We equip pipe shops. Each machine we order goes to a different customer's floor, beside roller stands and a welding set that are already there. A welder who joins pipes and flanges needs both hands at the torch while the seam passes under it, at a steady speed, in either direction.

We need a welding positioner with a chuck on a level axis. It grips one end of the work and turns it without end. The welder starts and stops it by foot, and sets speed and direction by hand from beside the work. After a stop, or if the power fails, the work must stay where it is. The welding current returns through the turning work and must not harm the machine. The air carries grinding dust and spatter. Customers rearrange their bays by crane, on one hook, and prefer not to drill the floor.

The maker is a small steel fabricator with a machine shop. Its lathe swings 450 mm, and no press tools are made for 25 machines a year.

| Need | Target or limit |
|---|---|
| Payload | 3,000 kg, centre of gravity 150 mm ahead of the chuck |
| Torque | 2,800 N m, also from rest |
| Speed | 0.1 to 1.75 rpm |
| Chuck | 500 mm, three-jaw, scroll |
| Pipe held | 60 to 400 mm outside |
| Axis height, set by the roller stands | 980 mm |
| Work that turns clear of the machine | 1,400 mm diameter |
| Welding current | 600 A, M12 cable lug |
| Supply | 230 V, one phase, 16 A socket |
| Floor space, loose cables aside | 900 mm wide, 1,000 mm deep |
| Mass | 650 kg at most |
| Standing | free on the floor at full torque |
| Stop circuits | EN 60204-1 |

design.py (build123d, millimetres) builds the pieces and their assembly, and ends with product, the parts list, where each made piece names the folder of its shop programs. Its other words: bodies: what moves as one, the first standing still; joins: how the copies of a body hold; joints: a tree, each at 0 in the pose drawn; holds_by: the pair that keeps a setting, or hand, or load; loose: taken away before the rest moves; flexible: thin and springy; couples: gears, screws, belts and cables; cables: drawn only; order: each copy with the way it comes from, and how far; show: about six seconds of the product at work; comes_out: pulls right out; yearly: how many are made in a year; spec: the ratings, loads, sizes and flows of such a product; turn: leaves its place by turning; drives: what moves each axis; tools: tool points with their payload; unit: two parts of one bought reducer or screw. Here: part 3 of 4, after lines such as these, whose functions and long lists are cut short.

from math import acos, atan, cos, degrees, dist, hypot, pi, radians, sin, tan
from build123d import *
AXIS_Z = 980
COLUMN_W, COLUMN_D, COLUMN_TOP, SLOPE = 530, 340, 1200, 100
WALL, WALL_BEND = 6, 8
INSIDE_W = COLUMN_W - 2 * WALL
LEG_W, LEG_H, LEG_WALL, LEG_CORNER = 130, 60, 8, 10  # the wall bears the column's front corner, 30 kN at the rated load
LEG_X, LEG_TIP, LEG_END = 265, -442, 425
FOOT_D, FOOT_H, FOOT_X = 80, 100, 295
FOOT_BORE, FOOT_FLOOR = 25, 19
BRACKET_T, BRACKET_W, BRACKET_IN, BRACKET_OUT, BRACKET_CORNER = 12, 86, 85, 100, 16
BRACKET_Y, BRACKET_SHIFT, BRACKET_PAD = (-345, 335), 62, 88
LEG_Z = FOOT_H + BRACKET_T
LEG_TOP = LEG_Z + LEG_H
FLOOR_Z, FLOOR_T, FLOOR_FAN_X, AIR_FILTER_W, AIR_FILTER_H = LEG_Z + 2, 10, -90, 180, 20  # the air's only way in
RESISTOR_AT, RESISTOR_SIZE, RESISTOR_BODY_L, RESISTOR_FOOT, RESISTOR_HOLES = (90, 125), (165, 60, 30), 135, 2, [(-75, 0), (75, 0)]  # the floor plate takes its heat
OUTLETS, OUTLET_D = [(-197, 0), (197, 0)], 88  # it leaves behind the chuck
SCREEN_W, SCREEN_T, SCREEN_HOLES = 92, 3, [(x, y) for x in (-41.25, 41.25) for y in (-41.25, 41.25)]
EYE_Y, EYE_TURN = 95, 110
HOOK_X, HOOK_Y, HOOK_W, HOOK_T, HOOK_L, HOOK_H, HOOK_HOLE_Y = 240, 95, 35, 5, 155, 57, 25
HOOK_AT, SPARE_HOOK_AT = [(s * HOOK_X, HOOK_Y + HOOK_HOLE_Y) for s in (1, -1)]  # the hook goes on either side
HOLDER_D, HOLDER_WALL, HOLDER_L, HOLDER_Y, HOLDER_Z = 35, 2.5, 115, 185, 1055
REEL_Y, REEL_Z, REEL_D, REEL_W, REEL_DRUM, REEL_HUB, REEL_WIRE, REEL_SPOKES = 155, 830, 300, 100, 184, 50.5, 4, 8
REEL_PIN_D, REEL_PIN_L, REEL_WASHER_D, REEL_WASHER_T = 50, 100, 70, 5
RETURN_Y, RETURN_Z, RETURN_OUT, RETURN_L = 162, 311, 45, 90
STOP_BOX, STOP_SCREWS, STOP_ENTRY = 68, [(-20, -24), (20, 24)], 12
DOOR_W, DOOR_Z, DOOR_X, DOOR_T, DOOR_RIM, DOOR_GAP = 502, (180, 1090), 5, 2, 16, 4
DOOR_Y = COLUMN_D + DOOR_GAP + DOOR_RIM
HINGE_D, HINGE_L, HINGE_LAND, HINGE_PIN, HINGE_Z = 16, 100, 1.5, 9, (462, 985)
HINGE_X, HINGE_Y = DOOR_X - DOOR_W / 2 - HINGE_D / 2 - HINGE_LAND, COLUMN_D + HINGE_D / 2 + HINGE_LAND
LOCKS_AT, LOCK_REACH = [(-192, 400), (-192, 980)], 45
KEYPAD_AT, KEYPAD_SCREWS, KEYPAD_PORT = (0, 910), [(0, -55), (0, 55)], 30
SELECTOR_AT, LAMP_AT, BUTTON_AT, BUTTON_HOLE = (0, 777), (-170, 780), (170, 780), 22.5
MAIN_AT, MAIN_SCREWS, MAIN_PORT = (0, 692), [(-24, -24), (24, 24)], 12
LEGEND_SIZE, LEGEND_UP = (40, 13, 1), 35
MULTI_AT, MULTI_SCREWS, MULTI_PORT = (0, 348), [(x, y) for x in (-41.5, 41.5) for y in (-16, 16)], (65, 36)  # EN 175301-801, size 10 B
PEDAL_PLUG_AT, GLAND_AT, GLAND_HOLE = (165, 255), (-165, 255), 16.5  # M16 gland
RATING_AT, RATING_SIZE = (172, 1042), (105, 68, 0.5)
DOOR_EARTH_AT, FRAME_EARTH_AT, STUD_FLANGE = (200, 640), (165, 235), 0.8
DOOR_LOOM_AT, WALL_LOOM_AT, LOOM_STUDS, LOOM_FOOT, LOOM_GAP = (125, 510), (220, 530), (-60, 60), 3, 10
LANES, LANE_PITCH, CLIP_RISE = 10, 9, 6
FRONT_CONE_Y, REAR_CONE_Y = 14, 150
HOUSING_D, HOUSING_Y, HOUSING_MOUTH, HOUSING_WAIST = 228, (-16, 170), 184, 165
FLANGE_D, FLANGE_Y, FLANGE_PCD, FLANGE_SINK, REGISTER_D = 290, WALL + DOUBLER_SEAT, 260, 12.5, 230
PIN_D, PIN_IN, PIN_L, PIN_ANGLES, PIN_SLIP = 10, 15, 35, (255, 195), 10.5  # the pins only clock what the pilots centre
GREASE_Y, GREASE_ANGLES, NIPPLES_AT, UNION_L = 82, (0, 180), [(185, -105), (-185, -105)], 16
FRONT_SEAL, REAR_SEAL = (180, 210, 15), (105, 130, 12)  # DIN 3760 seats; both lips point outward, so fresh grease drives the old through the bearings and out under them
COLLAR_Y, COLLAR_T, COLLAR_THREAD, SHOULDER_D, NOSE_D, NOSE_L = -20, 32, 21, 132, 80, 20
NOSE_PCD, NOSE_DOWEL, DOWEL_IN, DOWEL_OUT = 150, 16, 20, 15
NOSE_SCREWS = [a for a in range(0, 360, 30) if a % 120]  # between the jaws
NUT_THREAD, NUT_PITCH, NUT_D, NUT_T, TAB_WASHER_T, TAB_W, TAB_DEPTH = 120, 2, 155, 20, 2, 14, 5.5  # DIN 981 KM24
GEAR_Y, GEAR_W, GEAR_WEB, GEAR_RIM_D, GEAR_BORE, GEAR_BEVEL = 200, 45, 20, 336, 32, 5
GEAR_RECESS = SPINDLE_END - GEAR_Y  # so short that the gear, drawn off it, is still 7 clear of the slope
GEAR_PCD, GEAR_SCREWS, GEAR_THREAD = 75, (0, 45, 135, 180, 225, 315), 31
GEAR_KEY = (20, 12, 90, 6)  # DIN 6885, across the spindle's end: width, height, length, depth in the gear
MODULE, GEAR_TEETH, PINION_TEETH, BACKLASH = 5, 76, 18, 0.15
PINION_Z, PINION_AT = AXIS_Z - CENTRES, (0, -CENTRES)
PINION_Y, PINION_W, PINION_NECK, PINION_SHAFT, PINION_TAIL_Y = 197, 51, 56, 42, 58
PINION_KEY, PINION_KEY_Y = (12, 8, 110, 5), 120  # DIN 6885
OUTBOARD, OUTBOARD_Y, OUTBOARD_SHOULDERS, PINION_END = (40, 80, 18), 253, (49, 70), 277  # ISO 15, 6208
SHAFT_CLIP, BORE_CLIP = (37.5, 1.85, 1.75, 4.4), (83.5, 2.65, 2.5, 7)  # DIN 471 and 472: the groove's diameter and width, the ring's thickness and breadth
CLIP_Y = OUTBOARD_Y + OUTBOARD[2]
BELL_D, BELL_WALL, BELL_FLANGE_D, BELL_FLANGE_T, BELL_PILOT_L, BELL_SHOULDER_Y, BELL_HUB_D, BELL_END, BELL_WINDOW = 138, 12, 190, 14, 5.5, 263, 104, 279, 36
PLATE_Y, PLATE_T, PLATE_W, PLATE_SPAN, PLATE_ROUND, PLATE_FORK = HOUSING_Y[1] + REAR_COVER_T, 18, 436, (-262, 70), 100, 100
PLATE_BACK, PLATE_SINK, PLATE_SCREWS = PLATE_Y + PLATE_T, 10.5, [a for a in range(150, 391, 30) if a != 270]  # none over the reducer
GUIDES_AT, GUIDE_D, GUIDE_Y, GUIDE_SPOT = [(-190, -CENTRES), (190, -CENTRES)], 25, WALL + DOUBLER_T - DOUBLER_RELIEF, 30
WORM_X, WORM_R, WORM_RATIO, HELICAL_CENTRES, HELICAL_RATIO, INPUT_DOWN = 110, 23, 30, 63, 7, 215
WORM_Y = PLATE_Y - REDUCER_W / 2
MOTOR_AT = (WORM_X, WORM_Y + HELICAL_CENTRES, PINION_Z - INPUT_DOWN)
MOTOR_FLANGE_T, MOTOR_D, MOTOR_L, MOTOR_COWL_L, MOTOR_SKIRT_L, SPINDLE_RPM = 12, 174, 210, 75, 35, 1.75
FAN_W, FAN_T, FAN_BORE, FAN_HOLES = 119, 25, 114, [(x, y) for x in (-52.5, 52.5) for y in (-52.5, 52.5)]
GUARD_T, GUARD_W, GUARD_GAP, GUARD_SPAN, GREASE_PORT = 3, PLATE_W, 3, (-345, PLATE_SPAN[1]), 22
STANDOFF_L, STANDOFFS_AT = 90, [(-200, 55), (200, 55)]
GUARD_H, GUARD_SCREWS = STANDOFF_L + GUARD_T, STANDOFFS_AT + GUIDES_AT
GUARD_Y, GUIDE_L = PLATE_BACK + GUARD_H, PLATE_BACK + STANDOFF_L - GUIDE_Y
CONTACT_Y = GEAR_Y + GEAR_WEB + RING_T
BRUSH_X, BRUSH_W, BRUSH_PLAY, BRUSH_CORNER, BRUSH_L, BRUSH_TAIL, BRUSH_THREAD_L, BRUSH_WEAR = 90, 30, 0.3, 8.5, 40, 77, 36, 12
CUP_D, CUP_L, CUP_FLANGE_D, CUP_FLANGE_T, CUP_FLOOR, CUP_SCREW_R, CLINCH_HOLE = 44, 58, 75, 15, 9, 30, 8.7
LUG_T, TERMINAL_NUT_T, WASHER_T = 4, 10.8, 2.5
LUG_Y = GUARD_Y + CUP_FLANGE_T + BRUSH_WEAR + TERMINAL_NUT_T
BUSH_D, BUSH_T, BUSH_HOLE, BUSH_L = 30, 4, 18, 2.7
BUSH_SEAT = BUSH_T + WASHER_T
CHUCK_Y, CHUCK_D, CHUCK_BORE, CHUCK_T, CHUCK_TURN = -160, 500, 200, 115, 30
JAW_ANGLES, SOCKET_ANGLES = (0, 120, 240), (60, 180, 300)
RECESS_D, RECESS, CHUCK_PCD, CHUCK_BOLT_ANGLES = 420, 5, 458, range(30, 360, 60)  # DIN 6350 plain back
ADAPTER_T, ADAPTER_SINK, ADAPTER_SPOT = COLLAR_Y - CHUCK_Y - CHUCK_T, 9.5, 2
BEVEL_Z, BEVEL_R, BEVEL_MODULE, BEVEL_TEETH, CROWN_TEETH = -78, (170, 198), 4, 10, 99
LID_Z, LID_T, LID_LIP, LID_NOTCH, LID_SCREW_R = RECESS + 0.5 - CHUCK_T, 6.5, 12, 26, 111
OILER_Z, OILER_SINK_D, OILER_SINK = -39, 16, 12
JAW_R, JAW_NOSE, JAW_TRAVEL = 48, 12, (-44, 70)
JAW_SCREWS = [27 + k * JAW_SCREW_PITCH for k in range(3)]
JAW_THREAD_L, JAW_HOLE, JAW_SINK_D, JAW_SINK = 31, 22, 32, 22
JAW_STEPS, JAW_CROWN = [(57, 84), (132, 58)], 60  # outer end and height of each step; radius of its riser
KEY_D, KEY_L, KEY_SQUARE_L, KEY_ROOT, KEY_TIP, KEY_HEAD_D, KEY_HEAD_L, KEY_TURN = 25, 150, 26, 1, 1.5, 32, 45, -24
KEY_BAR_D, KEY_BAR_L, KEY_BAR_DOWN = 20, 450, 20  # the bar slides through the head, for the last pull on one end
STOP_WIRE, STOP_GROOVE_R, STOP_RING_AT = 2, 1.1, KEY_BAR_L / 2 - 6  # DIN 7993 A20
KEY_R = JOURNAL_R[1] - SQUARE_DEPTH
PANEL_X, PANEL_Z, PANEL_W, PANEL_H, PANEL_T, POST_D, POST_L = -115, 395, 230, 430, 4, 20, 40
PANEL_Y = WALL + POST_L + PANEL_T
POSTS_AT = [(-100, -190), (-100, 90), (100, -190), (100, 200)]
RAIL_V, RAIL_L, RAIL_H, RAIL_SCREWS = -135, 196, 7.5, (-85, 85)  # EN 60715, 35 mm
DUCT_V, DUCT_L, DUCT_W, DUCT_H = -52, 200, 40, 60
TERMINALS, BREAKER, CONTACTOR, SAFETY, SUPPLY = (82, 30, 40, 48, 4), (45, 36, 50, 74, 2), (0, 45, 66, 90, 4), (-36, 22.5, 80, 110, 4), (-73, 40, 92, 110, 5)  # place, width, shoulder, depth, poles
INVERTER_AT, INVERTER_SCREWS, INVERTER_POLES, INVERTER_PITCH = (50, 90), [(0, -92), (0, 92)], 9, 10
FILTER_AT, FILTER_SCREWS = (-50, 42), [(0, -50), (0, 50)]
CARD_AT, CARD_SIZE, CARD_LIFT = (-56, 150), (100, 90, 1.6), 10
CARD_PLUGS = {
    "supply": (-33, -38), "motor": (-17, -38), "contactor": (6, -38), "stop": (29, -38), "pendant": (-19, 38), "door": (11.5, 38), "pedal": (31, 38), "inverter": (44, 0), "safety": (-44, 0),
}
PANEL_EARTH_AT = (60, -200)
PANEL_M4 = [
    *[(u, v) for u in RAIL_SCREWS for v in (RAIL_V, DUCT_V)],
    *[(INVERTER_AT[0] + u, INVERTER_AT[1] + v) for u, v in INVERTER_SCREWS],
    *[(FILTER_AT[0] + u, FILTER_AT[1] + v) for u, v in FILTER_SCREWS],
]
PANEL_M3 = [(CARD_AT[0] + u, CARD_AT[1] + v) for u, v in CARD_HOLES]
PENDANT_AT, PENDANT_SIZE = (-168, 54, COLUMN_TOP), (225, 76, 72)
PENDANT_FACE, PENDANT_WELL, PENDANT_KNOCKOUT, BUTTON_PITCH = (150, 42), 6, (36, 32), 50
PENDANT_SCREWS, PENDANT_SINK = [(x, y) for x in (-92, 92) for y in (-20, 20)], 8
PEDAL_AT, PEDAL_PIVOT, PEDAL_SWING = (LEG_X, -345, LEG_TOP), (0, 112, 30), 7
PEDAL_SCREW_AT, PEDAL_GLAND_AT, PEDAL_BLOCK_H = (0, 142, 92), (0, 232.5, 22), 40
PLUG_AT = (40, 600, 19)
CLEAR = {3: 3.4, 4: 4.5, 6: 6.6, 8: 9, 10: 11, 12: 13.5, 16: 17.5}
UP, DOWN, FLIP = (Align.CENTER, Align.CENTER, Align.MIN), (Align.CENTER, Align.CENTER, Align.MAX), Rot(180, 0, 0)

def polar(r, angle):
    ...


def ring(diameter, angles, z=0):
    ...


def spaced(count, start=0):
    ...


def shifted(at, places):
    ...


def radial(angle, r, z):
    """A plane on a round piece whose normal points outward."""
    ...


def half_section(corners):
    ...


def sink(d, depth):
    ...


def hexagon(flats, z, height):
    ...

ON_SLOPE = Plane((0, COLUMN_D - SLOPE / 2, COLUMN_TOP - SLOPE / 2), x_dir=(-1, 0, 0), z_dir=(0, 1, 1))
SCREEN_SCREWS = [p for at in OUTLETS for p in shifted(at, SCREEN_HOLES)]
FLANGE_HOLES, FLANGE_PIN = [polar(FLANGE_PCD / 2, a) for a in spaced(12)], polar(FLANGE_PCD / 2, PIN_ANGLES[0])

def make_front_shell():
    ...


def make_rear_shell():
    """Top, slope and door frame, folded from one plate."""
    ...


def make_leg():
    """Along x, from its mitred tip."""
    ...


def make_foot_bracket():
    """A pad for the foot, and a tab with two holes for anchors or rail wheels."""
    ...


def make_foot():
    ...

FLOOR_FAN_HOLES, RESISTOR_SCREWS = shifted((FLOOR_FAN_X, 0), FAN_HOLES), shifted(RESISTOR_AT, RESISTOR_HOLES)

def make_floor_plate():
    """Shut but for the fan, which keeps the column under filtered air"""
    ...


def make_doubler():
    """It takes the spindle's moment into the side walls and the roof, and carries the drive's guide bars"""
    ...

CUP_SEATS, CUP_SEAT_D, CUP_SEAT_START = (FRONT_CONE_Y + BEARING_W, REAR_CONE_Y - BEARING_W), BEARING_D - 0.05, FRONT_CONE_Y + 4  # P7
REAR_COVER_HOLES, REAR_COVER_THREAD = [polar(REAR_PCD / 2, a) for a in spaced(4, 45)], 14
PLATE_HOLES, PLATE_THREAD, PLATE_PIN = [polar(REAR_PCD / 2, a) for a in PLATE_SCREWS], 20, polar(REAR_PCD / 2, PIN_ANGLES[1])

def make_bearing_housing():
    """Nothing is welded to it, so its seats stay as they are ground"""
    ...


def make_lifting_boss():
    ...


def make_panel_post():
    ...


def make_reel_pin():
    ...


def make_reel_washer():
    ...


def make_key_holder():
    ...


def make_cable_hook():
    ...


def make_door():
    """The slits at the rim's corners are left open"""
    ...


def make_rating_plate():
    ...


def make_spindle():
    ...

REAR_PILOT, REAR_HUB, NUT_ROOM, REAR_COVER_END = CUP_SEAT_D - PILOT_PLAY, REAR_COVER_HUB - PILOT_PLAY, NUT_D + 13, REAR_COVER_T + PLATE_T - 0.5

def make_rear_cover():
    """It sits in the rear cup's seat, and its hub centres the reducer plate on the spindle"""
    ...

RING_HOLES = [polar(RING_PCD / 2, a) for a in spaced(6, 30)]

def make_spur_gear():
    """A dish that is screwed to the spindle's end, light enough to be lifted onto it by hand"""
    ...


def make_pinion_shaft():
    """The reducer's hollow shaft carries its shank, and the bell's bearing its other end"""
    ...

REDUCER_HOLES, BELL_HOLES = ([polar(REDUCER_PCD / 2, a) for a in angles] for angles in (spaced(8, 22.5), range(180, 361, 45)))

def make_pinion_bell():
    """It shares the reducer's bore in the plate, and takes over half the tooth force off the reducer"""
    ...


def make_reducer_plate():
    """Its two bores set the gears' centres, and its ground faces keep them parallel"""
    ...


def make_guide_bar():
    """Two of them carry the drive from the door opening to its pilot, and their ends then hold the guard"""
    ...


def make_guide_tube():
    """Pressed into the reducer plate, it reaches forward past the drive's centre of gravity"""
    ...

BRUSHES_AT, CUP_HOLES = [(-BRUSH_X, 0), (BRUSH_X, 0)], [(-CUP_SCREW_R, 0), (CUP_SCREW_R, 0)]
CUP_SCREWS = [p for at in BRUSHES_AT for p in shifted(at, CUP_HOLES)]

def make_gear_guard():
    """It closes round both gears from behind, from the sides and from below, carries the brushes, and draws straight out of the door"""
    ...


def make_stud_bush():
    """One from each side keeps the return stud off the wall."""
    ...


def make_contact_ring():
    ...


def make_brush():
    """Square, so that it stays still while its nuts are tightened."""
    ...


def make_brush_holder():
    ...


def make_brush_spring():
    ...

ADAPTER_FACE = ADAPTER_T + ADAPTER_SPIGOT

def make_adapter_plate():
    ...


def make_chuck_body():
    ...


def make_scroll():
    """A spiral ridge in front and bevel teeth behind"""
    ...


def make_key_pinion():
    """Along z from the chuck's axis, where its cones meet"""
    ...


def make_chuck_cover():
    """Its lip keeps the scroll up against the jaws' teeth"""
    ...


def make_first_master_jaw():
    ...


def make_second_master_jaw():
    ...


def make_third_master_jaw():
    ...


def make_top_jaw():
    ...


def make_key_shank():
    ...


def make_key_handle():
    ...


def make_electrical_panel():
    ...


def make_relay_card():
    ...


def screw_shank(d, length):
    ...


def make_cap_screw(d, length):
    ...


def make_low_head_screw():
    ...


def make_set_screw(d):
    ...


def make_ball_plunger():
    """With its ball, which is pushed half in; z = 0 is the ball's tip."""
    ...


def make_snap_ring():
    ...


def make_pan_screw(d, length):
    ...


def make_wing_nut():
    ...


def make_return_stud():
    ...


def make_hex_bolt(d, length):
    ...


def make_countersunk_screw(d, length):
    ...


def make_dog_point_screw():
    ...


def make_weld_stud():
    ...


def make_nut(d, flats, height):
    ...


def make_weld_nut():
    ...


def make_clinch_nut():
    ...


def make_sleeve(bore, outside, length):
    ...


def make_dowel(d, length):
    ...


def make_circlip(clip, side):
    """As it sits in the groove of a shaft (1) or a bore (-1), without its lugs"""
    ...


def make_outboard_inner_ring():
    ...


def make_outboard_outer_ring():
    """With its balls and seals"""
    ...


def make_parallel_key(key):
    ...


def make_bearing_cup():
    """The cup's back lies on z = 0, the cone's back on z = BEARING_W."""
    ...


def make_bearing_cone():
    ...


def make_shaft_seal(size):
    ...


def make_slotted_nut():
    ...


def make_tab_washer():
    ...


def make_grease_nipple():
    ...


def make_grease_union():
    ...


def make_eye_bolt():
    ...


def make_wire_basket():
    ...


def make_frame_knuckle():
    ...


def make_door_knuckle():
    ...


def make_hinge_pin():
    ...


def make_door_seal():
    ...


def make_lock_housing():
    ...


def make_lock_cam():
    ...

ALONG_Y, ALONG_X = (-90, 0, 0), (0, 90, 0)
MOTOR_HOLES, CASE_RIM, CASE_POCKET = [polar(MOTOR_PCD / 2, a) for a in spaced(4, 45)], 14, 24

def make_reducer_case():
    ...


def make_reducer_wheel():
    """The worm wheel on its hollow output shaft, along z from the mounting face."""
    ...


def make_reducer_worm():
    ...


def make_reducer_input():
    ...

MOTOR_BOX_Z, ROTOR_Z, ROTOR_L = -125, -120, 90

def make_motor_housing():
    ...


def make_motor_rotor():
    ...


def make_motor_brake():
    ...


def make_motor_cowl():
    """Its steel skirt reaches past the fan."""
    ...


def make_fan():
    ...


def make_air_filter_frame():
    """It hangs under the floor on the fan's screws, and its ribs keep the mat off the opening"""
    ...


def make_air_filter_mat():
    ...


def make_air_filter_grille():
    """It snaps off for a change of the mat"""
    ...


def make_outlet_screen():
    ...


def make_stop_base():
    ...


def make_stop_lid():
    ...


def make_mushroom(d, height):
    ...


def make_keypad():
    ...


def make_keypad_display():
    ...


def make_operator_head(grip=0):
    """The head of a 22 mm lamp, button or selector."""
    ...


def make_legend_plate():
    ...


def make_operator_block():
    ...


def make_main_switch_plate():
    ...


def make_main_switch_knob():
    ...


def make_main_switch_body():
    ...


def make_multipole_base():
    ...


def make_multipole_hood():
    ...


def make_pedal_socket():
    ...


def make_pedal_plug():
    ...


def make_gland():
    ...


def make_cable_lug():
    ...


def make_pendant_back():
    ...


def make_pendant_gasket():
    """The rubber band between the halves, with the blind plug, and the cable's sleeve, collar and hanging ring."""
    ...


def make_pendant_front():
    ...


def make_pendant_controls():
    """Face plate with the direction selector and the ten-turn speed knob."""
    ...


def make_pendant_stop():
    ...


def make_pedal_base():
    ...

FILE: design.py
def make_pedal_gland():
    with BuildPart() as gland:
        screw_shank(16, 9)
        add(hexagon(22, 0, 5))
        Cylinder(9, 8, align=UP)
        add(hexagon(22, 8, 9))
        with Locations((0, 0, 17)):
            Cone(10, 6, 4.5, align=UP)
        Hole(3.6)
    return gland.part


def make_pedal_tread():
    with BuildPart() as tread:
        with BuildSketch(Plane.YZ):
            Polygon((4, 19.3), (100, 25), (117, 25), (117, 36), (100, 36), (4, 30), align=None)
        extrude(amount=36, both=True)
        with Locations([(0, y, 31 + y / 16) for y in (14, 30, 46, 62)]):
            Box(60, 5, 4)
        with Locations(PEDAL_PIVOT):
            Cylinder(3.1, 80, rotation=ALONG_X, mode=Mode.SUBTRACT)
    return tread.part


def pedal_arch(half, top, corner):
    with BuildSketch(Plane.XZ) as arch:
        Polygon((-half, 0), (half, 0), (half - 2, 0.45 * top), (half - 20, top), (20 - half, top), (2 - half, 0.45 * top), align=None)
        fillet(arch.vertices().group_by(Axis.Y)[-1], corner)
        fillet(arch.vertices().filter_by(lambda v: abs(v.Y - 0.45 * top) < 0.1), 120)
    return arch.sketch


def make_pedal_hood():
    with BuildPart() as hood:
        extrude(pedal_arch(73, 134, 14), 122, dir=(0, 1, 0))
        with BuildSketch(Plane.YZ):
            Polygon((20, 0), (122, 0), (122, 126), (70, 134), (0, 134), (-14, 134), (-14, 60), align=None)
        extrude(amount=80, both=True, mode=Mode.INTERSECT)
        extrude(Pos(0, 115, 0) * pedal_arch(75.5, 129, 15), 7, dir=(0, 1, 0))  # the rib round its back
        extrude(pedal_arch(69, 124, 10), 118, dir=(0, 1, 0), mode=Mode.SUBTRACT)
        with Locations((0, 120, 0)):
            Box(120, 6, PEDAL_BLOCK_H, align=UP, mode=Mode.SUBTRACT)
        with BuildPart() as cover:  # over the contacts
            with BuildSketch(Plane.YZ):
                Polygon((120, PEDAL_BLOCK_H), (234, PEDAL_BLOCK_H), (232, 84), (120, 104), align=None)
            extrude(amount=38, both=True)
            fillet(cover.faces().sort_by(Axis.Z)[-1].edges().sort_by(Axis.Y)[1:], 8)
        with Locations(PEDAL_SCREW_AT):
            Cylinder(8, 20, align=UP, mode=Mode.SUBTRACT)
            sink(CLEAR[6], PEDAL_SCREW_AT[2])
    return hood.part


def make_mains_plug():
    with BuildPart() as plug:
        revolve(half_section([(0, 0), (19, 0, 1), (19, 20), (13, 34), (8, 56), (6, 74), (0, 74)]), Axis.Z)
        with Locations((-9.5, 0, 0), (9.5, 0, 0)):
            Cylinder(2.4, 19, align=DOWN)
    return plug.part


# ---- Switchgear
def make_din_rail():
    with BuildPart() as rail:
        with BuildSketch(Plane.YZ):
            Polygon((-13.5, 0), (13.5, 0), (13.5, 6.5), (17.5, 6.5), (17.5, RAIL_H), (12.5, RAIL_H), (12.5, 1), (-12.5, 1), (-12.5, RAIL_H), (-17.5, RAIL_H), (-17.5, 6.5), (-13.5, 6.5), align=None)
        extrude(amount=RAIL_L / 2, both=True)
        with Locations([(u, 0) for u in RAIL_SCREWS]):
            Hole(CLEAR[4] / 2)
    return rail.part


def make_rail_device(width, shoulder, depth, poles):
    """A unit that clips on the rail, with screw terminals along both shoulders."""
    with BuildPart() as device:
        with Locations((0, 0, 4)):
            Box(width, 84, shoulder - 4, align=UP)
            Box(width, 45, depth - 4, align=UP)
            Box(width, 31, RAIL_H - 4, align=UP, mode=Mode.SUBTRACT)
        with Locations((0, 0, RAIL_H)):
            Box(width, 35, 1, align=DOWN, mode=Mode.SUBTRACT)
        with Locations((0, 0, shoulder)):
            with GridLocations(width / poles, 66, poles, 2):
                sink(5, 4)
        with Locations((0, 0, depth)):
            Box(width - 8, 12, 6)
    return device.part


def make_wire_duct():
    with BuildPart() as duct:
        Box(DUCT_L, DUCT_W, DUCT_H, align=UP)
        with Locations((0, 0, 2)):
            Box(DUCT_L, DUCT_W - 4, DUCT_H, align=UP, mode=Mode.SUBTRACT)
        with Locations((0, 0, 8)):
            with GridLocations(20, 0, 10, 1):
                Box(12, DUCT_W, DUCT_H, align=UP, mode=Mode.SUBTRACT)
        with Locations([(u, 0) for u in RAIL_SCREWS]):
            Hole(CLEAR[4] / 2)
    return duct.part


def make_inverter():
    with BuildPart() as inverter:
        Box(90, 200, 3, align=UP)
        with BuildSketch():
            RectangleRounded(90, 168, 4)
        extrude(amount=135)
        with Locations((0, 0, 4)):  # heat sink
            with GridLocations(10, 0, 8, 1):
                Box(6, 168, 28, align=UP, mode=Mode.SUBTRACT)
        with Locations((0, 45, 135)):
            Box(60, 30, 2, mode=Mode.SUBTRACT)
        with Locations((0, -72, 135)):
            Box(90, 24, 50, mode=Mode.SUBTRACT)
        with Locations((0, -72, 110)):
            with GridLocations(INVERTER_PITCH, 0, INVERTER_POLES, 1):
                sink(6, 4)
        with Locations([(*p, 3) for p in INVERTER_SCREWS]):
            sink(CLEAR[4], 3)
    return inverter.part


def make_braking_resistor():
    """The worm is not self-locking: unbalanced work drives the motor on its way down, and this takes the power"""
    length, width, height = RESISTOR_SIZE
    with BuildPart() as resistor:
        Box(RESISTOR_BODY_L, width, height, align=UP)
        chamfer(resistor.edges().filter_by(Axis.X).group_by(Axis.Z)[-1], 3)
        Box(length, width, RESISTOR_FOOT, align=UP)
        with Locations([(*p, RESISTOR_FOOT) for p in RESISTOR_HOLES]):
            sink(CLEAR[4], RESISTOR_FOOT)
    return resistor.part


def make_mains_filter():
    with BuildPart() as can:
        Box(50, 112, 1, align=UP)
        Box(50, 60, 42, align=UP)
        fillet(can.edges().group_by(Axis.Z)[-1], 3)
        with Locations([(*p, 1) for p in FILTER_SCREWS]):
            sink(CLEAR[4], 1)
    return can.part


def make_filter_terminals():
    with BuildPart() as block:
        with Locations((0, 36, 30)):
            Box(44, 12, 16)
        with Locations((-14, 36, 38), (14, 36, 38)):
            sink(5, 3)
    return block.part


def make_earth_lug():
    with BuildPart() as lug:
        with BuildSketch():
            with Locations((3, 0)):
                SlotOverall(18, 12)
            Circle(3.2, mode=Mode.SUBTRACT)
        extrude(amount=1)
        with Locations((10, 0, 2.6)):
            Cylinder(2.6, 10, rotation=ALONG_X, align=UP)
    return lug.part


def make_cable_bush():
    with BuildPart() as bush:
        revolve(half_section([(3, -WALL - 2), (STOP_ENTRY / 2, -WALL - 2), (STOP_ENTRY / 2 + 0.6, -WALL), (STOP_ENTRY / 2, -WALL), (STOP_ENTRY / 2, 2.5), (8, 2.5), (8, 4.5, 1.5), (3, 4.5)]), Axis.Z)
    return bush.part

def make_loom_clamp():
    width = LANES * LANE_PITCH + 2
    with BuildPart() as clamp:
        with BuildSketch():
            SlotCenterToCenter(LOOM_STUDS[1] - LOOM_STUDS[0], 16)
            with Locations([(u, 0) for u in LOOM_STUDS]):
                Circle(4, mode=Mode.SUBTRACT)
        extrude(amount=LOOM_FOOT)
        Box(width + 6, 16, LOOM_FOOT + LOOM_GAP + 2, align=UP)
        with Locations((0, 0, LOOM_FOOT)):
            Box(width, 16, LOOM_GAP, align=UP, mode=Mode.SUBTRACT)
    return clamp.part


def make_cable_clip():
    with BuildPart() as clip:
        Box(20, 20, 2, align=UP)
        Box(8, 9, CLIP_RISE + 4.5, align=UP)
        with Locations((0, 0, CLIP_RISE)):
            Cylinder(2.6, 20, rotation=ALONG_X, mode=Mode.SUBTRACT)
    return clip.part


def make_standoff(d, flats, length, stud):
    with BuildPart() as spacer:
        screw_shank(d, stud)
        add(hexagon(flats, 0, length))
        with Locations((0, 0, length)):
            sink(d, stud + 1)
    return spacer.part


# ---- Places
def facing_front(y, x=0, z=AXIS_Z):
    return Plane((x, y, z), x_dir=(1, 0, 0), z_dir=(0, -1, 0)).location


def facing_rear(y, x=0, z=AXIS_Z):
    return Plane((x, y, z), x_dir=(-1, 0, 0), z_dir=(0, 1, 0)).location


def on_side(y, z):
    return Plane((COLUMN_W / 2, y, z), x_dir=(0, 1, 0), z_dir=(1, 0, 0)).location


def in_left_wall(at):
    return Plane((-INSIDE_W / 2, *at), x_dir=(0, 1, 0), z_dir=(1, 0, 0)).location


def on_door(at=(0, 0), out=0):
    return facing_rear(DOOR_Y, DOOR_X, 0) * Pos(*at, out)


def on_panel(at=(0, 0), out=0):
    return facing_rear(PANEL_Y, PANEL_X, PANEL_Z) * Pos(*at, out)


def on_jaw(k):
    return IN_CHUCK * Rot(0, 0, JAW_ANGLES[k]) * Pos(JAW_R, 0, 0)


def in_socket(k, r=0):
    return IN_CHUCK * radial(SOCKET_ANGLES[k], r, BEVEL_Z).location


IN_CHUCK = facing_front(CHUCK_Y) * Rot(0, 0, CHUCK_TURN)
ON_ADAPTER = facing_front(COLLAR_Y) * Rot(0, 0, CHUCK_TURN)
ON_SPINDLE = facing_rear(0) * Rot(0, 0, 180 - CHUCK_TURN)
ON_GEAR = ON_SPINDLE * Pos(0, 0, GEAR_Y)
ON_PINION = facing_rear(0, 0, PINION_Z)
PINION_TURN = (90 + CHUCK_TURN) % (360 / GEAR_TEETH) * GEAR_TEETH / PINION_TEETH  # a gap faces the gear's lowest tooth
ON_SHAFT = ON_PINION * Rot(0, 0, PINION_TURN)
ON_KEY = in_socket(0, KEY_R) * Rot(0, 0, KEY_TURN)
ON_BAR = ON_KEY * Pos(0, 0, KEY_L - KEY_BAR_DOWN) * Rot(ALONG_Y)
ON_PENDANT_FACE = Pos(PENDANT_AT) * Pos(0, 0, PENDANT_SIZE[2] - PENDANT_WELL)
ON_PLATE, ON_GUARD = facing_rear(PLATE_BACK), facing_rear(GUARD_Y)
ON_RETURN, IN_RETURN = on_side(RETURN_Y, RETURN_Z), on_side(RETURN_Y, RETURN_Z) * Pos(0, 0, -WALL) * FLIP
BRUSH_LUGS = [facing_rear(LUG_Y) * Pos(*at) for at in BRUSHES_AT]
RETURN_LUGS = [IN_RETURN * Pos(0, 0, BUSH_SEAT + TERMINAL_NUT_T + k * LUG_T) * Rot(0, 0, turn) for k, turn in enumerate((0, -60))]
TERMINAL_NUTS = [
    *[facing_rear(y) * Pos(*at) for y in (LUG_Y - TERMINAL_NUT_T, LUG_Y + LUG_T) for at in BRUSHES_AT],
    *[face * Pos(0, 0, BUSH_SEAT) for face in (ON_RETURN, IN_RETURN)], RETURN_LUGS[1] * Pos(0, 0, LUG_T),
]
UNIONS = [*[facing_rear(0) * radial(a, HOUSING_D / 2, GREASE_Y).location for a in GREASE_ANGLES], *[facing_rear(PLATE_Y) * Pos(*at) * FLIP for at in NIPPLES_AT]]
EARTH_STUDS = [on_panel(PANEL_EARTH_AT), on_door(DOOR_EARTH_AT, -DOOR_T - STUD_FLANGE) * FLIP * Rot(0, 0, 90), in_left_wall(FRAME_EARTH_AT) * Pos(0, 0, STUD_FLANGE) * Rot(0, 0, 180)]
LOOM_CLAMPS = [in_left_wall(WALL_LOOM_AT), on_door(DOOR_LOOM_AT, -DOOR_T) * FLIP * Rot(0, 0, 180)]
CLIPS = [*[ON_SLOPE.location * Pos(u, 0, -WALL) * FLIP for u in (70, 200)], in_left_wall((285, 900)) * Rot(0, 0, -90)]
ON_FLOOR = Pos(0, COLUMN_D / 2, FLOOR_Z)
AT_INLET = ON_FLOOR * Pos(FLOOR_FAN_X, 0)
AT_RESISTOR = ON_FLOOR * Pos(*RESISTOR_AT, FLOOR_T)
SIDES = (-1, 1)
FEET = [(s, y, way) for y, way in zip(BRACKET_Y, (1, -1)) for s in SIDES]


def at_foot(side, y, way, z):
    return Pos(side * FOOT_X, y - way * BRACKET_SHIFT, z)


if __name__ == "__main__":
    leg, bracket, foot, post, cup, cone = make_leg(), make_foot_bracket(), make_foot(), make_panel_post(), make_bearing_cup(), make_bearing_cone()
    key_pinion, top_jaw, brush, holder, spring = make_key_pinion(), make_top_jaw(), make_brush(), make_brush_holder(), make_brush_spring()
    nipple, block, lug, terminal_nut = make_grease_nipple(), make_operator_block(), make_cable_lug(), make_nut(12, 18, TERMINAL_NUT_T)
    m4, m6, fan, weld_stud = make_cap_screw(4, 8), make_cap_screw(6, 12), make_fan(), make_weld_stud()
    assembly = Compound(children=[
        Pos(0, 0, 0) * make_front_shell(),  # Front shell-1
        Pos(0, 0, 0) * make_rear_shell(),  # Rear shell-1
        *[Location((s * LEG_X, LEG_TIP, LEG_Z + LEG_H / 2), (0, 0, 90)) * leg for s in SIDES],  # Leg
        *[at_foot(s, y, way, FOOT_H + BRACKET_T / 2) * Plane(origin=(0, 0, 0), x_dir=(s, 0, 0), z_dir=(0, 0, s * way)).location * bracket for s, y, way in FEET],  # Foot bracket
        *[at_foot(*place, 0) * foot for place in FEET],  # Foot
        *[at_foot(*place, FOOT_H - FOOT_FLOOR) * FLIP * make_cap_screw(10, 30) for place in FEET],  # Foot screw
        ON_FLOOR * make_floor_plate(),  # Floor plate-1
        facing_front(WALL) * make_doubler(),  # Doubler-1
        facing_rear(0) * make_bearing_housing(),  # Bearing housing-1
        *[on_panel(at, -PANEL_T - POST_L) * post for at in POSTS_AT],  # Panel post
        Pos(0, EYE_Y, COLUMN_TOP - WALL) * FLIP * make_lifting_boss(),  # Lifting boss-1
        Location((0, EYE_Y, COLUMN_TOP), (0, 0, EYE_TURN)) * make_eye_bolt(),  # Eye bolt-1
        Pos(-COLUMN_W / 2 - HOLDER_D / 2, HOLDER_Y, HOLDER_Z) * make_key_holder(),  # Key holder-1
        Pos(HOOK_X, HOOK_Y, COLUMN_TOP) * make_cable_hook(),  # Cable hook-1
        *[Pos(*at, COLUMN_TOP - WALL) * FLIP * make_weld_nut() for at in (HOOK_AT, SPARE_HOOK_AT)],  # Weld nut
        Pos(*SPARE_HOOK_AT, COLUMN_TOP - WALL + 1) * make_set_screw(10),  # Blanking screw-1
        Pos(*HOOK_AT, COLUMN_TOP + HOOK_T) * make_hex_bolt(10, 20),  # Hook bolt-1
        on_side(REEL_Y, REEL_Z) * make_wire_basket(),  # Wire basket-1
        on_side(REEL_Y, REEL_Z) * make_reel_pin(),  # Reel pin-1
        on_side(REEL_Y, REEL_Z) * Pos(0, 0, REEL_PIN_L) * make_reel_washer(),  # Reel washer-1
        on_side(REEL_Y, REEL_Z) * Pos(0, 0, REEL_PIN_L + REEL_WASHER_T) * make_hex_bolt(12, 25),  # Reel bolt-1
        facing_front(CUP_SEATS[0]) * cup,  # Bearing cup-1
        facing_rear(CUP_SEATS[1]) * cup,  # Bearing cup-2
        facing_front(CUP_SEATS[0]) * cone,  # Bearing cone-1
        facing_rear(CUP_SEATS[1]) * cone,  # Bearing cone-2
        *[place * make_grease_union() for place in UNIONS],  # Grease union
        *[ON_PLATE * Pos(*at) * nipple for at in NIPPLES_AT],  # Grease nipple
        facing_front(HOUSING_Y[0] + FRONT_SEAL[2]) * make_shaft_seal(FRONT_SEAL),  # Front seal-1
        *[facing_front(HOUSING_Y[0] + FLANGE_SINK) * Pos(*p) * make_cap_screw(12, 30) for p in FLANGE_HOLES],  # Flange screw
        *[place * make_dowel(PIN_D, PIN_L) for place in (facing_front(FLANGE_Y + PIN_IN) * Pos(*FLANGE_PIN), facing_rear(HOUSING_Y[1] - PIN_IN) * Pos(*PLATE_PIN))],  # Locating pin
        facing_rear(HOUSING_Y[1]) * make_rear_cover(),  # Rear cover-1
        facing_rear(HOUSING_Y[1] + REAR_COVER_END - REAR_SEAL[2]) * make_shaft_seal(REAR_SEAL),  # Rear seal-1
        *[facing_rear(PLATE_Y) * Pos(*p) * make_countersunk_screw(8, 20) for p in REAR_COVER_HOLES],  # Rear cover screw
        ON_SPINDLE * make_spindle(),  # Spindle-1
        ON_SPINDLE * Pos(0, 0, REAR_CONE_Y) * make_tab_washer(),  # Tab washer-1
        ON_SPINDLE * Pos(0, 0, REAR_CONE_Y + TAB_WASHER_T) * make_slotted_nut(),  # Slotted nut-1
        ON_GEAR * make_spur_gear(),  # Spur gear-1
        ON_GEAR * Location((0, 0, GEAR_RECESS + GEAR_KEY[3] - GEAR_KEY[1]), (0, 0, 90)) * make_parallel_key(GEAR_KEY),  # Gear key-1
        *[ON_GEAR * Pos(p) * make_cap_screw(16, 40) for p in ring(GEAR_PCD, GEAR_SCREWS, GEAR_WEB)],  # Gear screw
        ON_SPINDLE * Pos(0, 0, CONTACT_Y) * make_contact_ring(),  # Contact ring-1
        *[ON_SPINDLE * Pos(*p, CONTACT_Y) * make_countersunk_screw(6, 16) for p in RING_HOLES],  # Ring screw
        ON_ADAPTER * make_adapter_plate(),  # Adapter plate-1
        ON_ADAPTER * Pos(NOSE_PCD / 2, 0, -DOWEL_IN) * make_dowel(NOSE_DOWEL, DOWEL_IN + DOWEL_OUT),  # Adapter dowel-1
        *[ON_ADAPTER * Pos(p) * make_cap_screw(16, 45) for p in ring(NOSE_PCD, NOSE_SCREWS, ADAPTER_FACE - ADAPTER_SPOT)],  # Adapter screw
        *[ON_ADAPTER * Pos(p) * FLIP * make_low_head_screw() for p in ring(CHUCK_PCD, CHUCK_BOLT_ANGLES, ADAPTER_SINK)],  # Chuck bolt
        IN_CHUCK * make_chuck_body(),  # Chuck body-1
        IN_CHUCK * make_scroll(),  # Scroll-1
        *[in_socket(k) * key_pinion for k in range(3)],  # Key pinion
        *[IN_CHUCK * Pos(p) * FLIP * make_dog_point_screw() for p in ring(CHUCK_PCD, SOCKET_ANGLES, 0.5 - CHUCK_T)],  # Pinion keeper
        IN_CHUCK * make_chuck_cover(),  # Chuck cover-1
        *[IN_CHUCK * Pos(p) * FLIP * make_countersunk_screw(8, 25) for p in ring(2 * LID_SCREW_R, JAW_ANGLES, LID_Z)],  # Chuck cover screw
        IN_CHUCK * radial(SOCKET_ANGLES[2], CHUCK_D / 2 - OILER_SINK, OILER_Z).location * nipple,  # Grease nipple-3
        on_jaw(0) * make_first_master_jaw(),  # First master jaw-1
        on_jaw(1) * make_second_master_jaw(),  # Second master jaw-1
        on_jaw(2) * make_third_master_jaw(),  # Third master jaw-1
        *[on_jaw(k) * top_jaw for k in range(3)],  # Top jaw
        *[on_jaw(k) * Pos(JAW_SCREWS[0], 0, JAW_STEPS[0][1] - JAW_SINK) * make_cap_screw(20, 80) for k in range(3)],  # Long jaw screw
        *[on_jaw(k) * Pos(JAW_SCREWS[1], 0, JAW_STEPS[1][1] - JAW_SINK) * make_cap_screw(20, 55) for k in range(3)],  # Short jaw screw
        ON_KEY * make_key_shank(),  # Key shank-1
        ON_BAR * make_key_handle(),  # Key handle-1
        *[ON_BAR * Pos(0, 0, s * STOP_RING_AT) * make_snap_ring() for s in SIDES],  # Handle ring
        ON_KEY * Pos(0, 0, KEY_L - KEY_BAR_DOWN + KEY_BAR_D / 2) * make_ball_plunger(),  # Ball plunger-1
        *[facing_rear(GUIDE_Y) * Pos(*at) * make_guide_bar() for at in GUIDES_AT],  # Guide bar
        *[facing_rear(PLATE_Y) * Pos(*at) * make_guide_tube() for at in GUIDES_AT],  # Guide tube
        ON_PLATE * make_reducer_plate(),  # Reducer plate-1
        *[ON_PLATE * Pos(*p, -PLATE_SINK) * make_cap_screw(10, 35) for p in PLATE_HOLES],  # Plate bolt
        *[ON_PLATE * Pos(*p, -PLATE_SINK) * make_cap_screw(10, 25) for p in shifted(PINION_AT, REDUCER_HOLES)],  # Reducer bolt
        Pos(0, PLATE_Y, PINION_Z) * make_reducer_case(),  # Reducer case-1
        ON_SHAFT * Pos(0, 0, PLATE_Y) * make_reducer_wheel(),  # Reducer wheel-1
        Pos(WORM_X, WORM_Y, PINION_Z) * make_reducer_worm(),  # Reducer worm-1
        Pos(MOTOR_AT) * make_reducer_input(),  # Reducer input-1
        Pos(MOTOR_AT) * make_motor_housing(),  # Motor housing-1
        Pos(MOTOR_AT) * make_motor_rotor(),  # Motor rotor-1
        Pos(MOTOR_AT) * Pos(0, 0, -MOTOR_L) * make_motor_brake(),  # Motor brake-1
        Pos(MOTOR_AT) * Pos(0, 0, -MOTOR_L) * make_motor_cowl(),  # Motor cowl-1
        Pos(MOTOR_AT) * Pos(0, 0, -MOTOR_L - MOTOR_COWL_L) * fan,  # Fan-1
        AT_INLET * Pos(0, 0, FLOOR_T + FAN_T) * fan,  # Fan-2
        *[Pos(MOTOR_AT) * Pos(*p, -MOTOR_L - MOTOR_COWL_L - FAN_T) * FLIP * make_cap_screw(4, 30) for p in FAN_HOLES],  # Fan screw
        *[ON_FLOOR * Pos(*p, FLOOR_T + FAN_T) * make_cap_screw(4, 40) for p in FLOOR_FAN_HOLES],  # Floor fan screw
        AT_INLET * make_air_filter_frame(),  # Air filter frame-1
        AT_INLET * make_air_filter_mat(),  # Air filter mat-1
        AT_INLET * make_air_filter_grille(),  # Air filter grille-1
        *[facing_front(0) * Pos(*at) * make_outlet_screen() for at in OUTLETS],  # Outlet screen
        *[facing_front(-SCREEN_T) * Pos(*p) * m4 for p in SCREEN_SCREWS],  # Screen screw
        *[Pos(MOTOR_AT) * Pos(*p, -MOTOR_FLANGE_T) * FLIP * make_hex_bolt(10, 25) for p in MOTOR_HOLES],  # Motor bolt
        ON_SHAFT * make_pinion_shaft(),  # Pinion shaft-1
        ON_SHAFT * radial(0, PINION_SHAFT / 2 - PINION_KEY[3], PINION_KEY_Y).location * make_parallel_key(PINION_KEY),  # Pinion key-1
        ON_PINION * make_pinion_bell(),  # Pinion bell-1
        *[ON_PINION * Pos(*p, PLATE_BACK + BELL_FLANGE_T) * make_cap_screw(10, 30) for p in BELL_HOLES],  # Bell screw
        ON_PINION * Pos(0, 0, OUTBOARD_Y) * make_outboard_inner_ring(),  # Outboard inner ring-1
        ON_PINION * Pos(0, 0, OUTBOARD_Y) * make_outboard_outer_ring(),  # Outboard outer ring-1
        ON_PINION * Pos(0, 0, CLIP_Y) * make_circlip(SHAFT_CLIP, 1),  # Shaft circlip-1
        ON_PINION * Pos(0, 0, CLIP_Y) * make_circlip(BORE_CLIP, -1),  # Bore circlip-1
        ON_PLATE * make_gear_guard(),  # Gear guard-1
        *[ON_PLATE * Pos(*p) * make_standoff(6, 10, STANDOFF_L, 12) for p in STANDOFFS_AT],  # Guard standoff
        *[ON_GUARD * Pos(*p) * m6 for p in GUARD_SCREWS],  # Guard screw
        *[ON_GUARD * Pos(*p, -GUARD_T) * FLIP * make_clinch_nut() for p in CUP_SCREWS],  # Guard nut
        *[ON_GUARD * Pos(*at) * holder for at in BRUSHES_AT],  # Brush holder
        *[ON_GUARD * Pos(*p, CUP_FLANGE_T) * make_sleeve(6.4, 12, 1.6) for p in CUP_SCREWS],  # Holder washer
        *[ON_GUARD * Pos(*p, CUP_FLANGE_T + 1.6) * make_cap_screw(6, 25) for p in CUP_SCREWS],  # Holder screw
        *[facing_rear(CONTACT_Y) * Pos(*at) * brush for at in BRUSHES_AT],  # Brush
        *[facing_rear(CONTACT_Y + BRUSH_L) * Pos(*at) * spring for at in BRUSHES_AT],  # Brush spring
        ON_RETURN * Pos(0, 0, RETURN_OUT) * make_return_stud(),  # Return stud-1
        *[face * make_stud_bush() for face in (ON_RETURN, IN_RETURN)],  # Stud bush
        *[face * Pos(0, 0, BUSH_T) * make_sleeve(13, 24, WASHER_T) for face in (ON_RETURN, IN_RETURN)],  # Stud washer
        *[place * terminal_nut for place in TERMINAL_NUTS],  # Terminal nut
        ON_RETURN * Pos(0, 0, BUSH_SEAT + TERMINAL_NUT_T) * make_wing_nut(),  # Wing nut-1
        *[place * lug for place in BRUSH_LUGS + RETURN_LUGS],  # Cable lug
        on_panel() * make_electrical_panel(),  # Electrical panel-1
        *[on_panel(at) * m6 for at in POSTS_AT],  # Panel screw
        on_panel((0, RAIL_V)) * make_din_rail(),  # Rail-1
        on_panel((0, DUCT_V)) * make_wire_duct(),  # Wire duct-1
        on_panel((TERMINALS[0], RAIL_V)) * make_rail_device(*TERMINALS[1:]),  # Terminal block-1
        on_panel((BREAKER[0], RAIL_V)) * make_rail_device(*BREAKER[1:]),  # Breaker-1
        on_panel((CONTACTOR[0], RAIL_V)) * make_rail_device(*CONTACTOR[1:]),  # Contactor-1
        on_panel((SAFETY[0], RAIL_V)) * make_rail_device(*SAFETY[1:]),  # Safety relay-1
        on_panel((SUPPLY[0], RAIL_V)) * make_rail_device(*SUPPLY[1:]),  # Power supply-1
        on_panel(INVERTER_AT) * make_inverter(),  # Inverter-1
        AT_RESISTOR * make_braking_resistor(),  # Braking resistor-1
        *[AT_RESISTOR * Pos(*p, RESISTOR_FOOT) * m4 for p in RESISTOR_HOLES],  # Resistor screw
        on_panel(FILTER_AT) * make_mains_filter(),  # Mains filter-1
        *[on_panel(FILTER_AT) * Rot(0, 0, a) * make_filter_terminals() for a in (0, 180)],  # Filter terminals
        *[on_panel(at, seat) * m4 for at, seat in zip(PANEL_M4, (1, 2, 1, 2, 3, 3, 1, 1))],  # Switchgear screw
        *[on_panel(at) * make_standoff(3, 5.5, CARD_LIFT, 6) for at in PANEL_M3],  # Card spacer
        on_panel(CARD_AT, CARD_LIFT) * make_relay_card(),  # Relay card-1
        *[on_panel(at, CARD_LIFT + CARD_SIZE[2]) * make_cap_screw(3, 6) for at in PANEL_M3],  # Card screw
        on_panel(PANEL_EARTH_AT, -PANEL_T) * FLIP * make_hex_bolt(6, 12),  # Earth stud-1
        *[place * weld_stud for place in EARTH_STUDS[1:] + [clamp * Pos(u, 0, STUD_FLANGE) for clamp in LOOM_CLAMPS for u in LOOM_STUDS]],  # Weld stud
        *[stud * make_earth_lug() for stud in EARTH_STUDS],  # Earth lug
        *[stud * Pos(0, 0, 1) * make_sleeve(6.4, 11, 0.7) for stud in EARTH_STUDS],  # Lock washer
        *[stud * Pos(0, 0, 1.7) * make_nut(6, 10, 5.2) for stud in EARTH_STUDS],  # Earth nut
        *[clamp * make_loom_clamp() for clamp in LOOM_CLAMPS],  # Loom clamp
        *[clamp * Pos(u, 0, LOOM_FOOT) * make_nut(6, 10, 5.2) for clamp in LOOM_CLAMPS for u in LOOM_STUDS],  # Clamp nut
        *[place * make_cable_clip() for place in CLIPS],  # Cable clip
        ON_SLOPE.location * make_stop_base(),  # Stop base-1
        *[ON_SLOPE.location * Pos(*p, 2.5) * m4 for p in STOP_SCREWS],  # Stop screw
        ON_SLOPE.location * make_cable_bush(),  # Cable bush-1
        ON_SLOPE.location * make_stop_lid(),  # Stop lid-1
        ON_SLOPE.location * Pos(0, 0, 64) * make_mushroom(40, 28),  # Stop head-1
        facing_rear(COLUMN_D, DOOR_X, 0) * make_door_seal(),  # Door seal-1
        *[Pos(HINGE_X, HINGE_Y, z) * make_frame_knuckle() for z in HINGE_Z],  # Frame knuckle
        *[Pos(HINGE_X, HINGE_Y, z) * make_door_knuckle() for z in HINGE_Z],  # Door knuckle
        *[Pos(HINGE_X, HINGE_Y, z + HINGE_L / 2 - 4) * make_hinge_pin() for z in HINGE_Z],  # Hinge pin
        on_door() * make_door(),  # Door-1
        on_door(RATING_AT) * make_rating_plate(),  # Rating plate-1
        *[on_door(at) * make_lock_housing() for at in LOCKS_AT],  # Lock housing
        *[on_door(at, -DOOR_T) * FLIP * make_nut(20, 27, 5) for at in LOCKS_AT],  # Lock nut
        *[on_door(at) * make_lock_cam() for at in LOCKS_AT],  # Lock cam
        on_door(KEYPAD_AT) * make_keypad(),  # Keypad-1
        on_door(KEYPAD_AT) * make_keypad_display(),  # Keypad display-1
        *[on_door(at, -DOOR_T) * FLIP * make_cap_screw(4, 10) for at in shifted(KEYPAD_AT, KEYPAD_SCREWS)],  # Keypad screw
        on_door(SELECTOR_AT) * make_operator_head(13),  # Selector head-1
        on_door(SELECTOR_AT) * block,  # Selector block-1
        on_door(LAMP_AT) * make_operator_head(),  # Lamp head-1
        on_door(LAMP_AT) * block,  # Lamp block-1
        on_door(BUTTON_AT) * make_operator_head(),  # Reset head-1
        on_door(BUTTON_AT) * block,  # Reset block-1
        *[on_door(at) * Pos(0, LEGEND_UP) * make_legend_plate() for at in (LAMP_AT, SELECTOR_AT, BUTTON_AT)],  # Legend plate

        on_door(MAIN_AT) * make_main_switch_plate(),  # Main switch plate-1
        on_door(MAIN_AT) * make_main_switch_knob(),  # Main switch knob-1
        on_door(MAIN_AT) * make_main_switch_body(),  # Main switch body-1
        *[on_door(at, 6) * make_cap_screw(4, 16) for at in shifted(MAIN_AT, MAIN_SCREWS)],  # Main switch screw
        on_door(MULTI_AT) * make_multipole_base(),  # Multipole base-1
        *[on_door(at, 4) * make_cap_screw(4, 12) for at in shifted(MULTI_AT, MULTI_SCREWS)],  # Multipole screw
        *[on_door(at, -DOOR_T) * FLIP * make_nut(4, 7, 5) for at in shifted(MULTI_AT, MULTI_SCREWS)],  # Multipole nut
        on_door(MULTI_AT) * make_multipole_hood(),  # Multipole hood-1
        on_door(PEDAL_PLUG_AT) * make_pedal_socket(),  # Pedal socket-1
        on_door(PEDAL_PLUG_AT, -DOOR_T) * FLIP * make_nut(22, 27, 4),  # Pedal socket nut-1
        on_door(PEDAL_PLUG_AT) * make_pedal_plug(),  # Pedal plug-1
        on_door(GLAND_AT) * make_gland(),  # Mains gland-1
        on_door(GLAND_AT, -DOOR_T) * FLIP * make_nut(16, 22, 5),  # Gland nut-1
        Pos(PENDANT_AT) * make_pendant_back(),  # Pendant back-1
        Pos(PENDANT_AT) * make_pendant_gasket(),  # Pendant gasket-1
        Pos(PENDANT_AT) * make_pendant_front(),  # Pendant front-1
        ON_PENDANT_FACE * make_pendant_controls(),  # Pendant controls-1
        ON_PENDANT_FACE * Pos(BUTTON_PITCH, 0, 10) * make_pendant_stop(),  # Pendant stop-1
        *[Pos(PENDANT_AT) * Pos(*p, PENDANT_SIZE[2] - PENDANT_SINK) * make_pan_screw(4, 45) for p in PENDANT_SCREWS],  # Pendant screw
        Pos(PEDAL_AT) * make_pedal_base(),  # Pedal base-1
        Pos(PEDAL_AT) * make_pedal_tread(),  # Pedal tread-1
        Pos(PEDAL_AT) * make_pedal_hood(),  # Pedal hood-1
        Pos(PEDAL_AT) * Pos(PEDAL_SCREW_AT) * make_pan_screw(6, 65),  # Pedal screw-1
        Pos(PEDAL_AT) * Location(PEDAL_GLAND_AT, ALONG_Y) * make_pedal_gland(),  # Pedal gland-1
        Location(PLUG_AT, ALONG_X) * make_mains_plug(),  # Mains plug-1
    ])


# ---- Cables
def cable(d, finish, *points):
    """Points are (x, y, z) on the frame, or ("door", x, y, z)."""
    bodies, places = [p[0] if len(p) == 4 else "frame" for p in points], [Vector(*p[-3:]) for p in points]
    legs = [(b - a).normalized() for a, b in zip(places, places[1:])]
    ways = [(a + b).normalized() for a, b in zip([legs[0], *legs], [*legs, legs[-1]])]
    return {"d": d, "finish": finish, "through": [[body, [round(v, 1) for v in p], [round(v, 3) for v in w]] for body, p, w in zip(bodies, places, ways)]}


def panel_points(*places):
    return [tuple(on_panel((u, v), out).position) for u, v, out in places]


def door_point(at, out, across=0, up=0):
    return ("door", *on_door((at[0] + across, at[1] + up), out).position)


def pole(device, k, end):
    """The way out of a terminal at the top (1) or bottom (-1) of a unit on the rail."""
    u, width, shoulder, _, poles = device
    u += (k - (poles - 1) / 2) * width / poles
    return panel_points((u, RAIL_V + end * 42, shoulder - 8), (u, RAIL_V + end * 52, shoulder - 8))


def inverter_pole(k):
    u, v = INVERTER_AT[0] + (k - (INVERTER_POLES - 1) / 2) * INVERTER_PITCH, INVERTER_AT[1] - 84
    return panel_points((u, v, 102), (u, v - 16, 102))


def filter_pole(k, end):
    u, v = FILTER_AT[0] + (2 * k - 1) * 14, FILTER_AT[1] + end * 42
    return panel_points((u, v, 30), (u, v + end * 10, 30))


def card_plug(name):
    u, v = shifted(CARD_AT, [CARD_PLUGS[name]])[0]
    return panel_points((u, v, CARD_LIFT + CARD_SIZE[2]), (u, v, 42))


def ducted(slot_in, slot_out, out):
    """Up into the duct by one slot, along it, and on by another."""
    way = 1 if slot_out > slot_in else -1
    along = [(slot_in + way * 12, DUCT_V, out), (slot_out - way * 12, DUCT_V, out)] if abs(slot_out - slot_in) > 30 else []
    return panel_points((slot_in, DUCT_V - 19, out), *along, (slot_out, DUCT_V + 19, out), (slot_out, DUCT_V + 30, out))


def lead(d, finish, start, way, end):
    return cable(d, finish, *start, *way, *reversed(end))


def way_out(place, *points):
    return [tuple((place * Pos(*p)).position) for p in points]


def hinge_loop(lane):
    """A hanging loop between the clamps on the wall and on the door, which lets the door swing right open."""
    u, rise = (lane - (LANES - 1) / 2) * LANE_PITCH, LOOM_FOOT + LOOM_GAP / 2
    wall = way_out(LOOM_CLAMPS[0], (u, 18, rise), (u, -18, rise), (u + 6, -110, rise + 4), (u / 2 + 62, -185, 34 + u / 3))
    door = way_out(LOOM_CLAMPS[1], (u - 8, -100, 30), (u, -18, rise), (u, 18, rise))
    return [*wall, *[("door", *p) for p in door]]


def in_clip(k):
    return way_out(CLIPS[k], *[(along, 0, CLIP_RISE) for along in (14, 0, -14)])


def to_loom(lane):
    """Over the top of a bend, into the clamp on the wall."""
    return way_out(LOOM_CLAMPS[0], ((lane - (LANES - 1) / 2) * LANE_PITCH - 14, 62, 20))


def door_lead(d, finish, start, lane, at, half, *via):
    """To the hinge side of a part on the door, which is half as wide."""
    return cable(d, finish, *start, *to_loom(lane), *hinge_loop(lane), *[("door", *p) for p in via], door_point(at, -28, half + 34, -14), door_point(at, -28 if half >= 15 else -9, half))


def over_inverter(plug, lane):
    return [*card_plug(plug), *panel_points((-10, 205 - 6 * lane, 90 + 9 * lane), (70, 205 - 6 * lane, 146 + 9 * lane))]


def hank(out, r, drop, lean=0):
    """One turn over the basket's drum, that hangs drop under its middle."""
    x = COLUMN_W / 2 + out
    over = [(x, REEL_Y + y, REEL_Z + z) for y, z in (polar(r, a) for a in (20, 55, 90, 125, 160))]
    under = [(x + lean, REEL_Y + y * 1.1, REEL_Z - drop + r + z) for y, z in (polar(r, a) for a in (190, 230, 270, 310, 350))]
    return over + under


def floor_coil(x, y, radii):
    return [(x + u + 10 * k, y + v - 45 * k, 4 + 7 * k) for k, r in enumerate(radii) for u, v in (polar(r, a) for a in spaced(6, -60))]


def return_lead(k, *way):
    start, end = (way_out(lug, (0, -46, LUG_T / 2), (0, -76, LUG_T / 2)) for lug in (BRUSH_LUGS[k], RETURN_LUGS[k]))
    return lead(14, BLACK, start, way, end)


def grease_line(side, housing, plate):
    start, end = (way_out(union, (0, 0, UNION_L), (0, 0, UNION_L + 14)) for union in (housing, plate))
    return lead(6, "white plastic", start, [(side * 172, 86, 962), (side * 186, 106, 906)], end)


# Rails and leads:
#   230 V AC, 16 A, from the plug: gland and main switch on the door, breaker C16, filter, contactor, inverter
#   PE: main switch, earth terminals, and from them a wire each to frame, door, panel, inverter and the supply's 0 V; the motor has its core in the screened cable
#   230 V three-phase, 5.5 A, from the inverter: the motor (4.5 A, delta) and its thermistor, by a screened cable
#   390 V DC, 3.9 A in pulses, from the inverter's braking chopper: the braking resistor, by a screened cable with a core that earths its case
#   24 V DC, 5 A, from the power supply: relay card, and from it the safety relay, motor fan and floor fan (0.35 A each)
#   Stop: two channels of the safety relay, which finds a short between them, each through one contact of both stop buttons
#   Reset: it acts as the button is let go, and only while the contactor's mirror contact and the pedal's rest contact are shut
#   Safety relay out: both safe-torque-off inputs of the inverter, and the 24 V for contactor coil, lamp, pedal and the card's relays
#   Brake, 1.3 A: from that same 24 V, through the contactor's third pole and a relay on the card, which the inverter's run contact works
#   Relay card: pedal and direction selector in, forward and reverse out to the inverter
#   Inverter inputs: speed knob (10 kilohm) from the pendant through the card, keypad, local or remote selector
#   Welding return, 600 A: spindle, gear, contact ring and two brushes, 50 mm2 each, to the insulated stud in the side wall
BLACK, GREY, LIVE, NEUTRAL, EARTH = "black rubber", "light grey plastic", "brown plastic", "blue plastic", "#8fbf26 plastic"
MOTOR_GLANDS = [[(MOTOR_AT[0] - out, MOTOR_AT[1] + 110, MOTOR_AT[2] + MOTOR_BOX_Z + dz) for out in (69, 95)] for dz in (-22, 22)]
PANEL_EARTH, DOOR_EARTH, FRAME_EARTH = (way_out(stud, (20, 0, 2.6), (32, 0, 6)) for stud in EARTH_STUDS)
CABLES = [
    # pendant, mains and pedal
    cable(13, GREY, (29, 54, 1235), (85, 38, 1226), (150, 10, 1214), (205, -16, 1192), (280, -25, 1060), (365, -12, 930), (425, 90, 790), (438, 195, 660), (420, 185, 575), (385, 85, 580), (385, 60, 680),
          (380, 200, 645), (350, 292, 720), *hank(86, 118, 0)[:5], (345, 18, 740), (362, 25, 620), (368, 60, 480), (385, 180, 398), (410, 298, 408), (415, 305, 520), (372, 300, 660), (338, 288, 750), *hank(70, 124, 300, 6), *hank(54, 118, 380, -4),
          *hank(38, 124, 330), *hank(22, 118, 360), (284, 330, 640), (250, 385, 440), ("door", 150, 420, 350), door_point(MULTI_AT, 58, -85), door_point(MULTI_AT, 58, -52.5)),
    cable(9, BLACK, (114, 600, 19), (175, 575, 6), (215, 490, 40), (250, 440, 210), (280, 370, 400), (300, 320, 620), (335, 262, 780), *hank(78, 101, 250), *hank(62, 101, 270), *hank(46, 101, 235), *hank(30, 101, 280)[:8],
          (298, 280, 520), (284, 385, 400), (240, 455, 285), *[door_point(GLAND_AT, out) for out in (55, 24, 0, -14)], door_point(GLAND_AT, -44, 4, 18), door_point(GLAND_AT, -42, 12, 70), door_point(MAIN_AT, -30, -110, -180), door_point(MAIN_AT, -28, -66, -22), door_point(MAIN_AT, -28, -29)),
    cable(7, BLACK, (LEG_X, -91, LEG_TOP + 22), (282, -30, 182), (322, 70, 176), (356, 190, 148), (378, 300, 120), (388, 375, 116), (392, 440, 80), (386, 515, 24), (350, 590, 4), *floor_coil(235, 770, (130, 112, 105)), (170, 505, 30), (40, 510, 50), (-100, 540, 110), (-158, 490, 235), door_point(PEDAL_PLUG_AT, 78)),
    # 230 V
    *[door_lead(3.5, colour, [*pole(BREAKER, k, -1), *panel_points((40 + 14 * k, RAIL_V - 56, 80), (100, RAIL_V + 10, 84 + 8 * k)), (-236, 128 + 8 * k, 520)], k, (MAIN_AT[0], MAIN_AT[1] + 20 - 12 * k), 29, (-150 + 9 * k, 338, 610))
      for k, colour in enumerate((LIVE, NEUTRAL))],
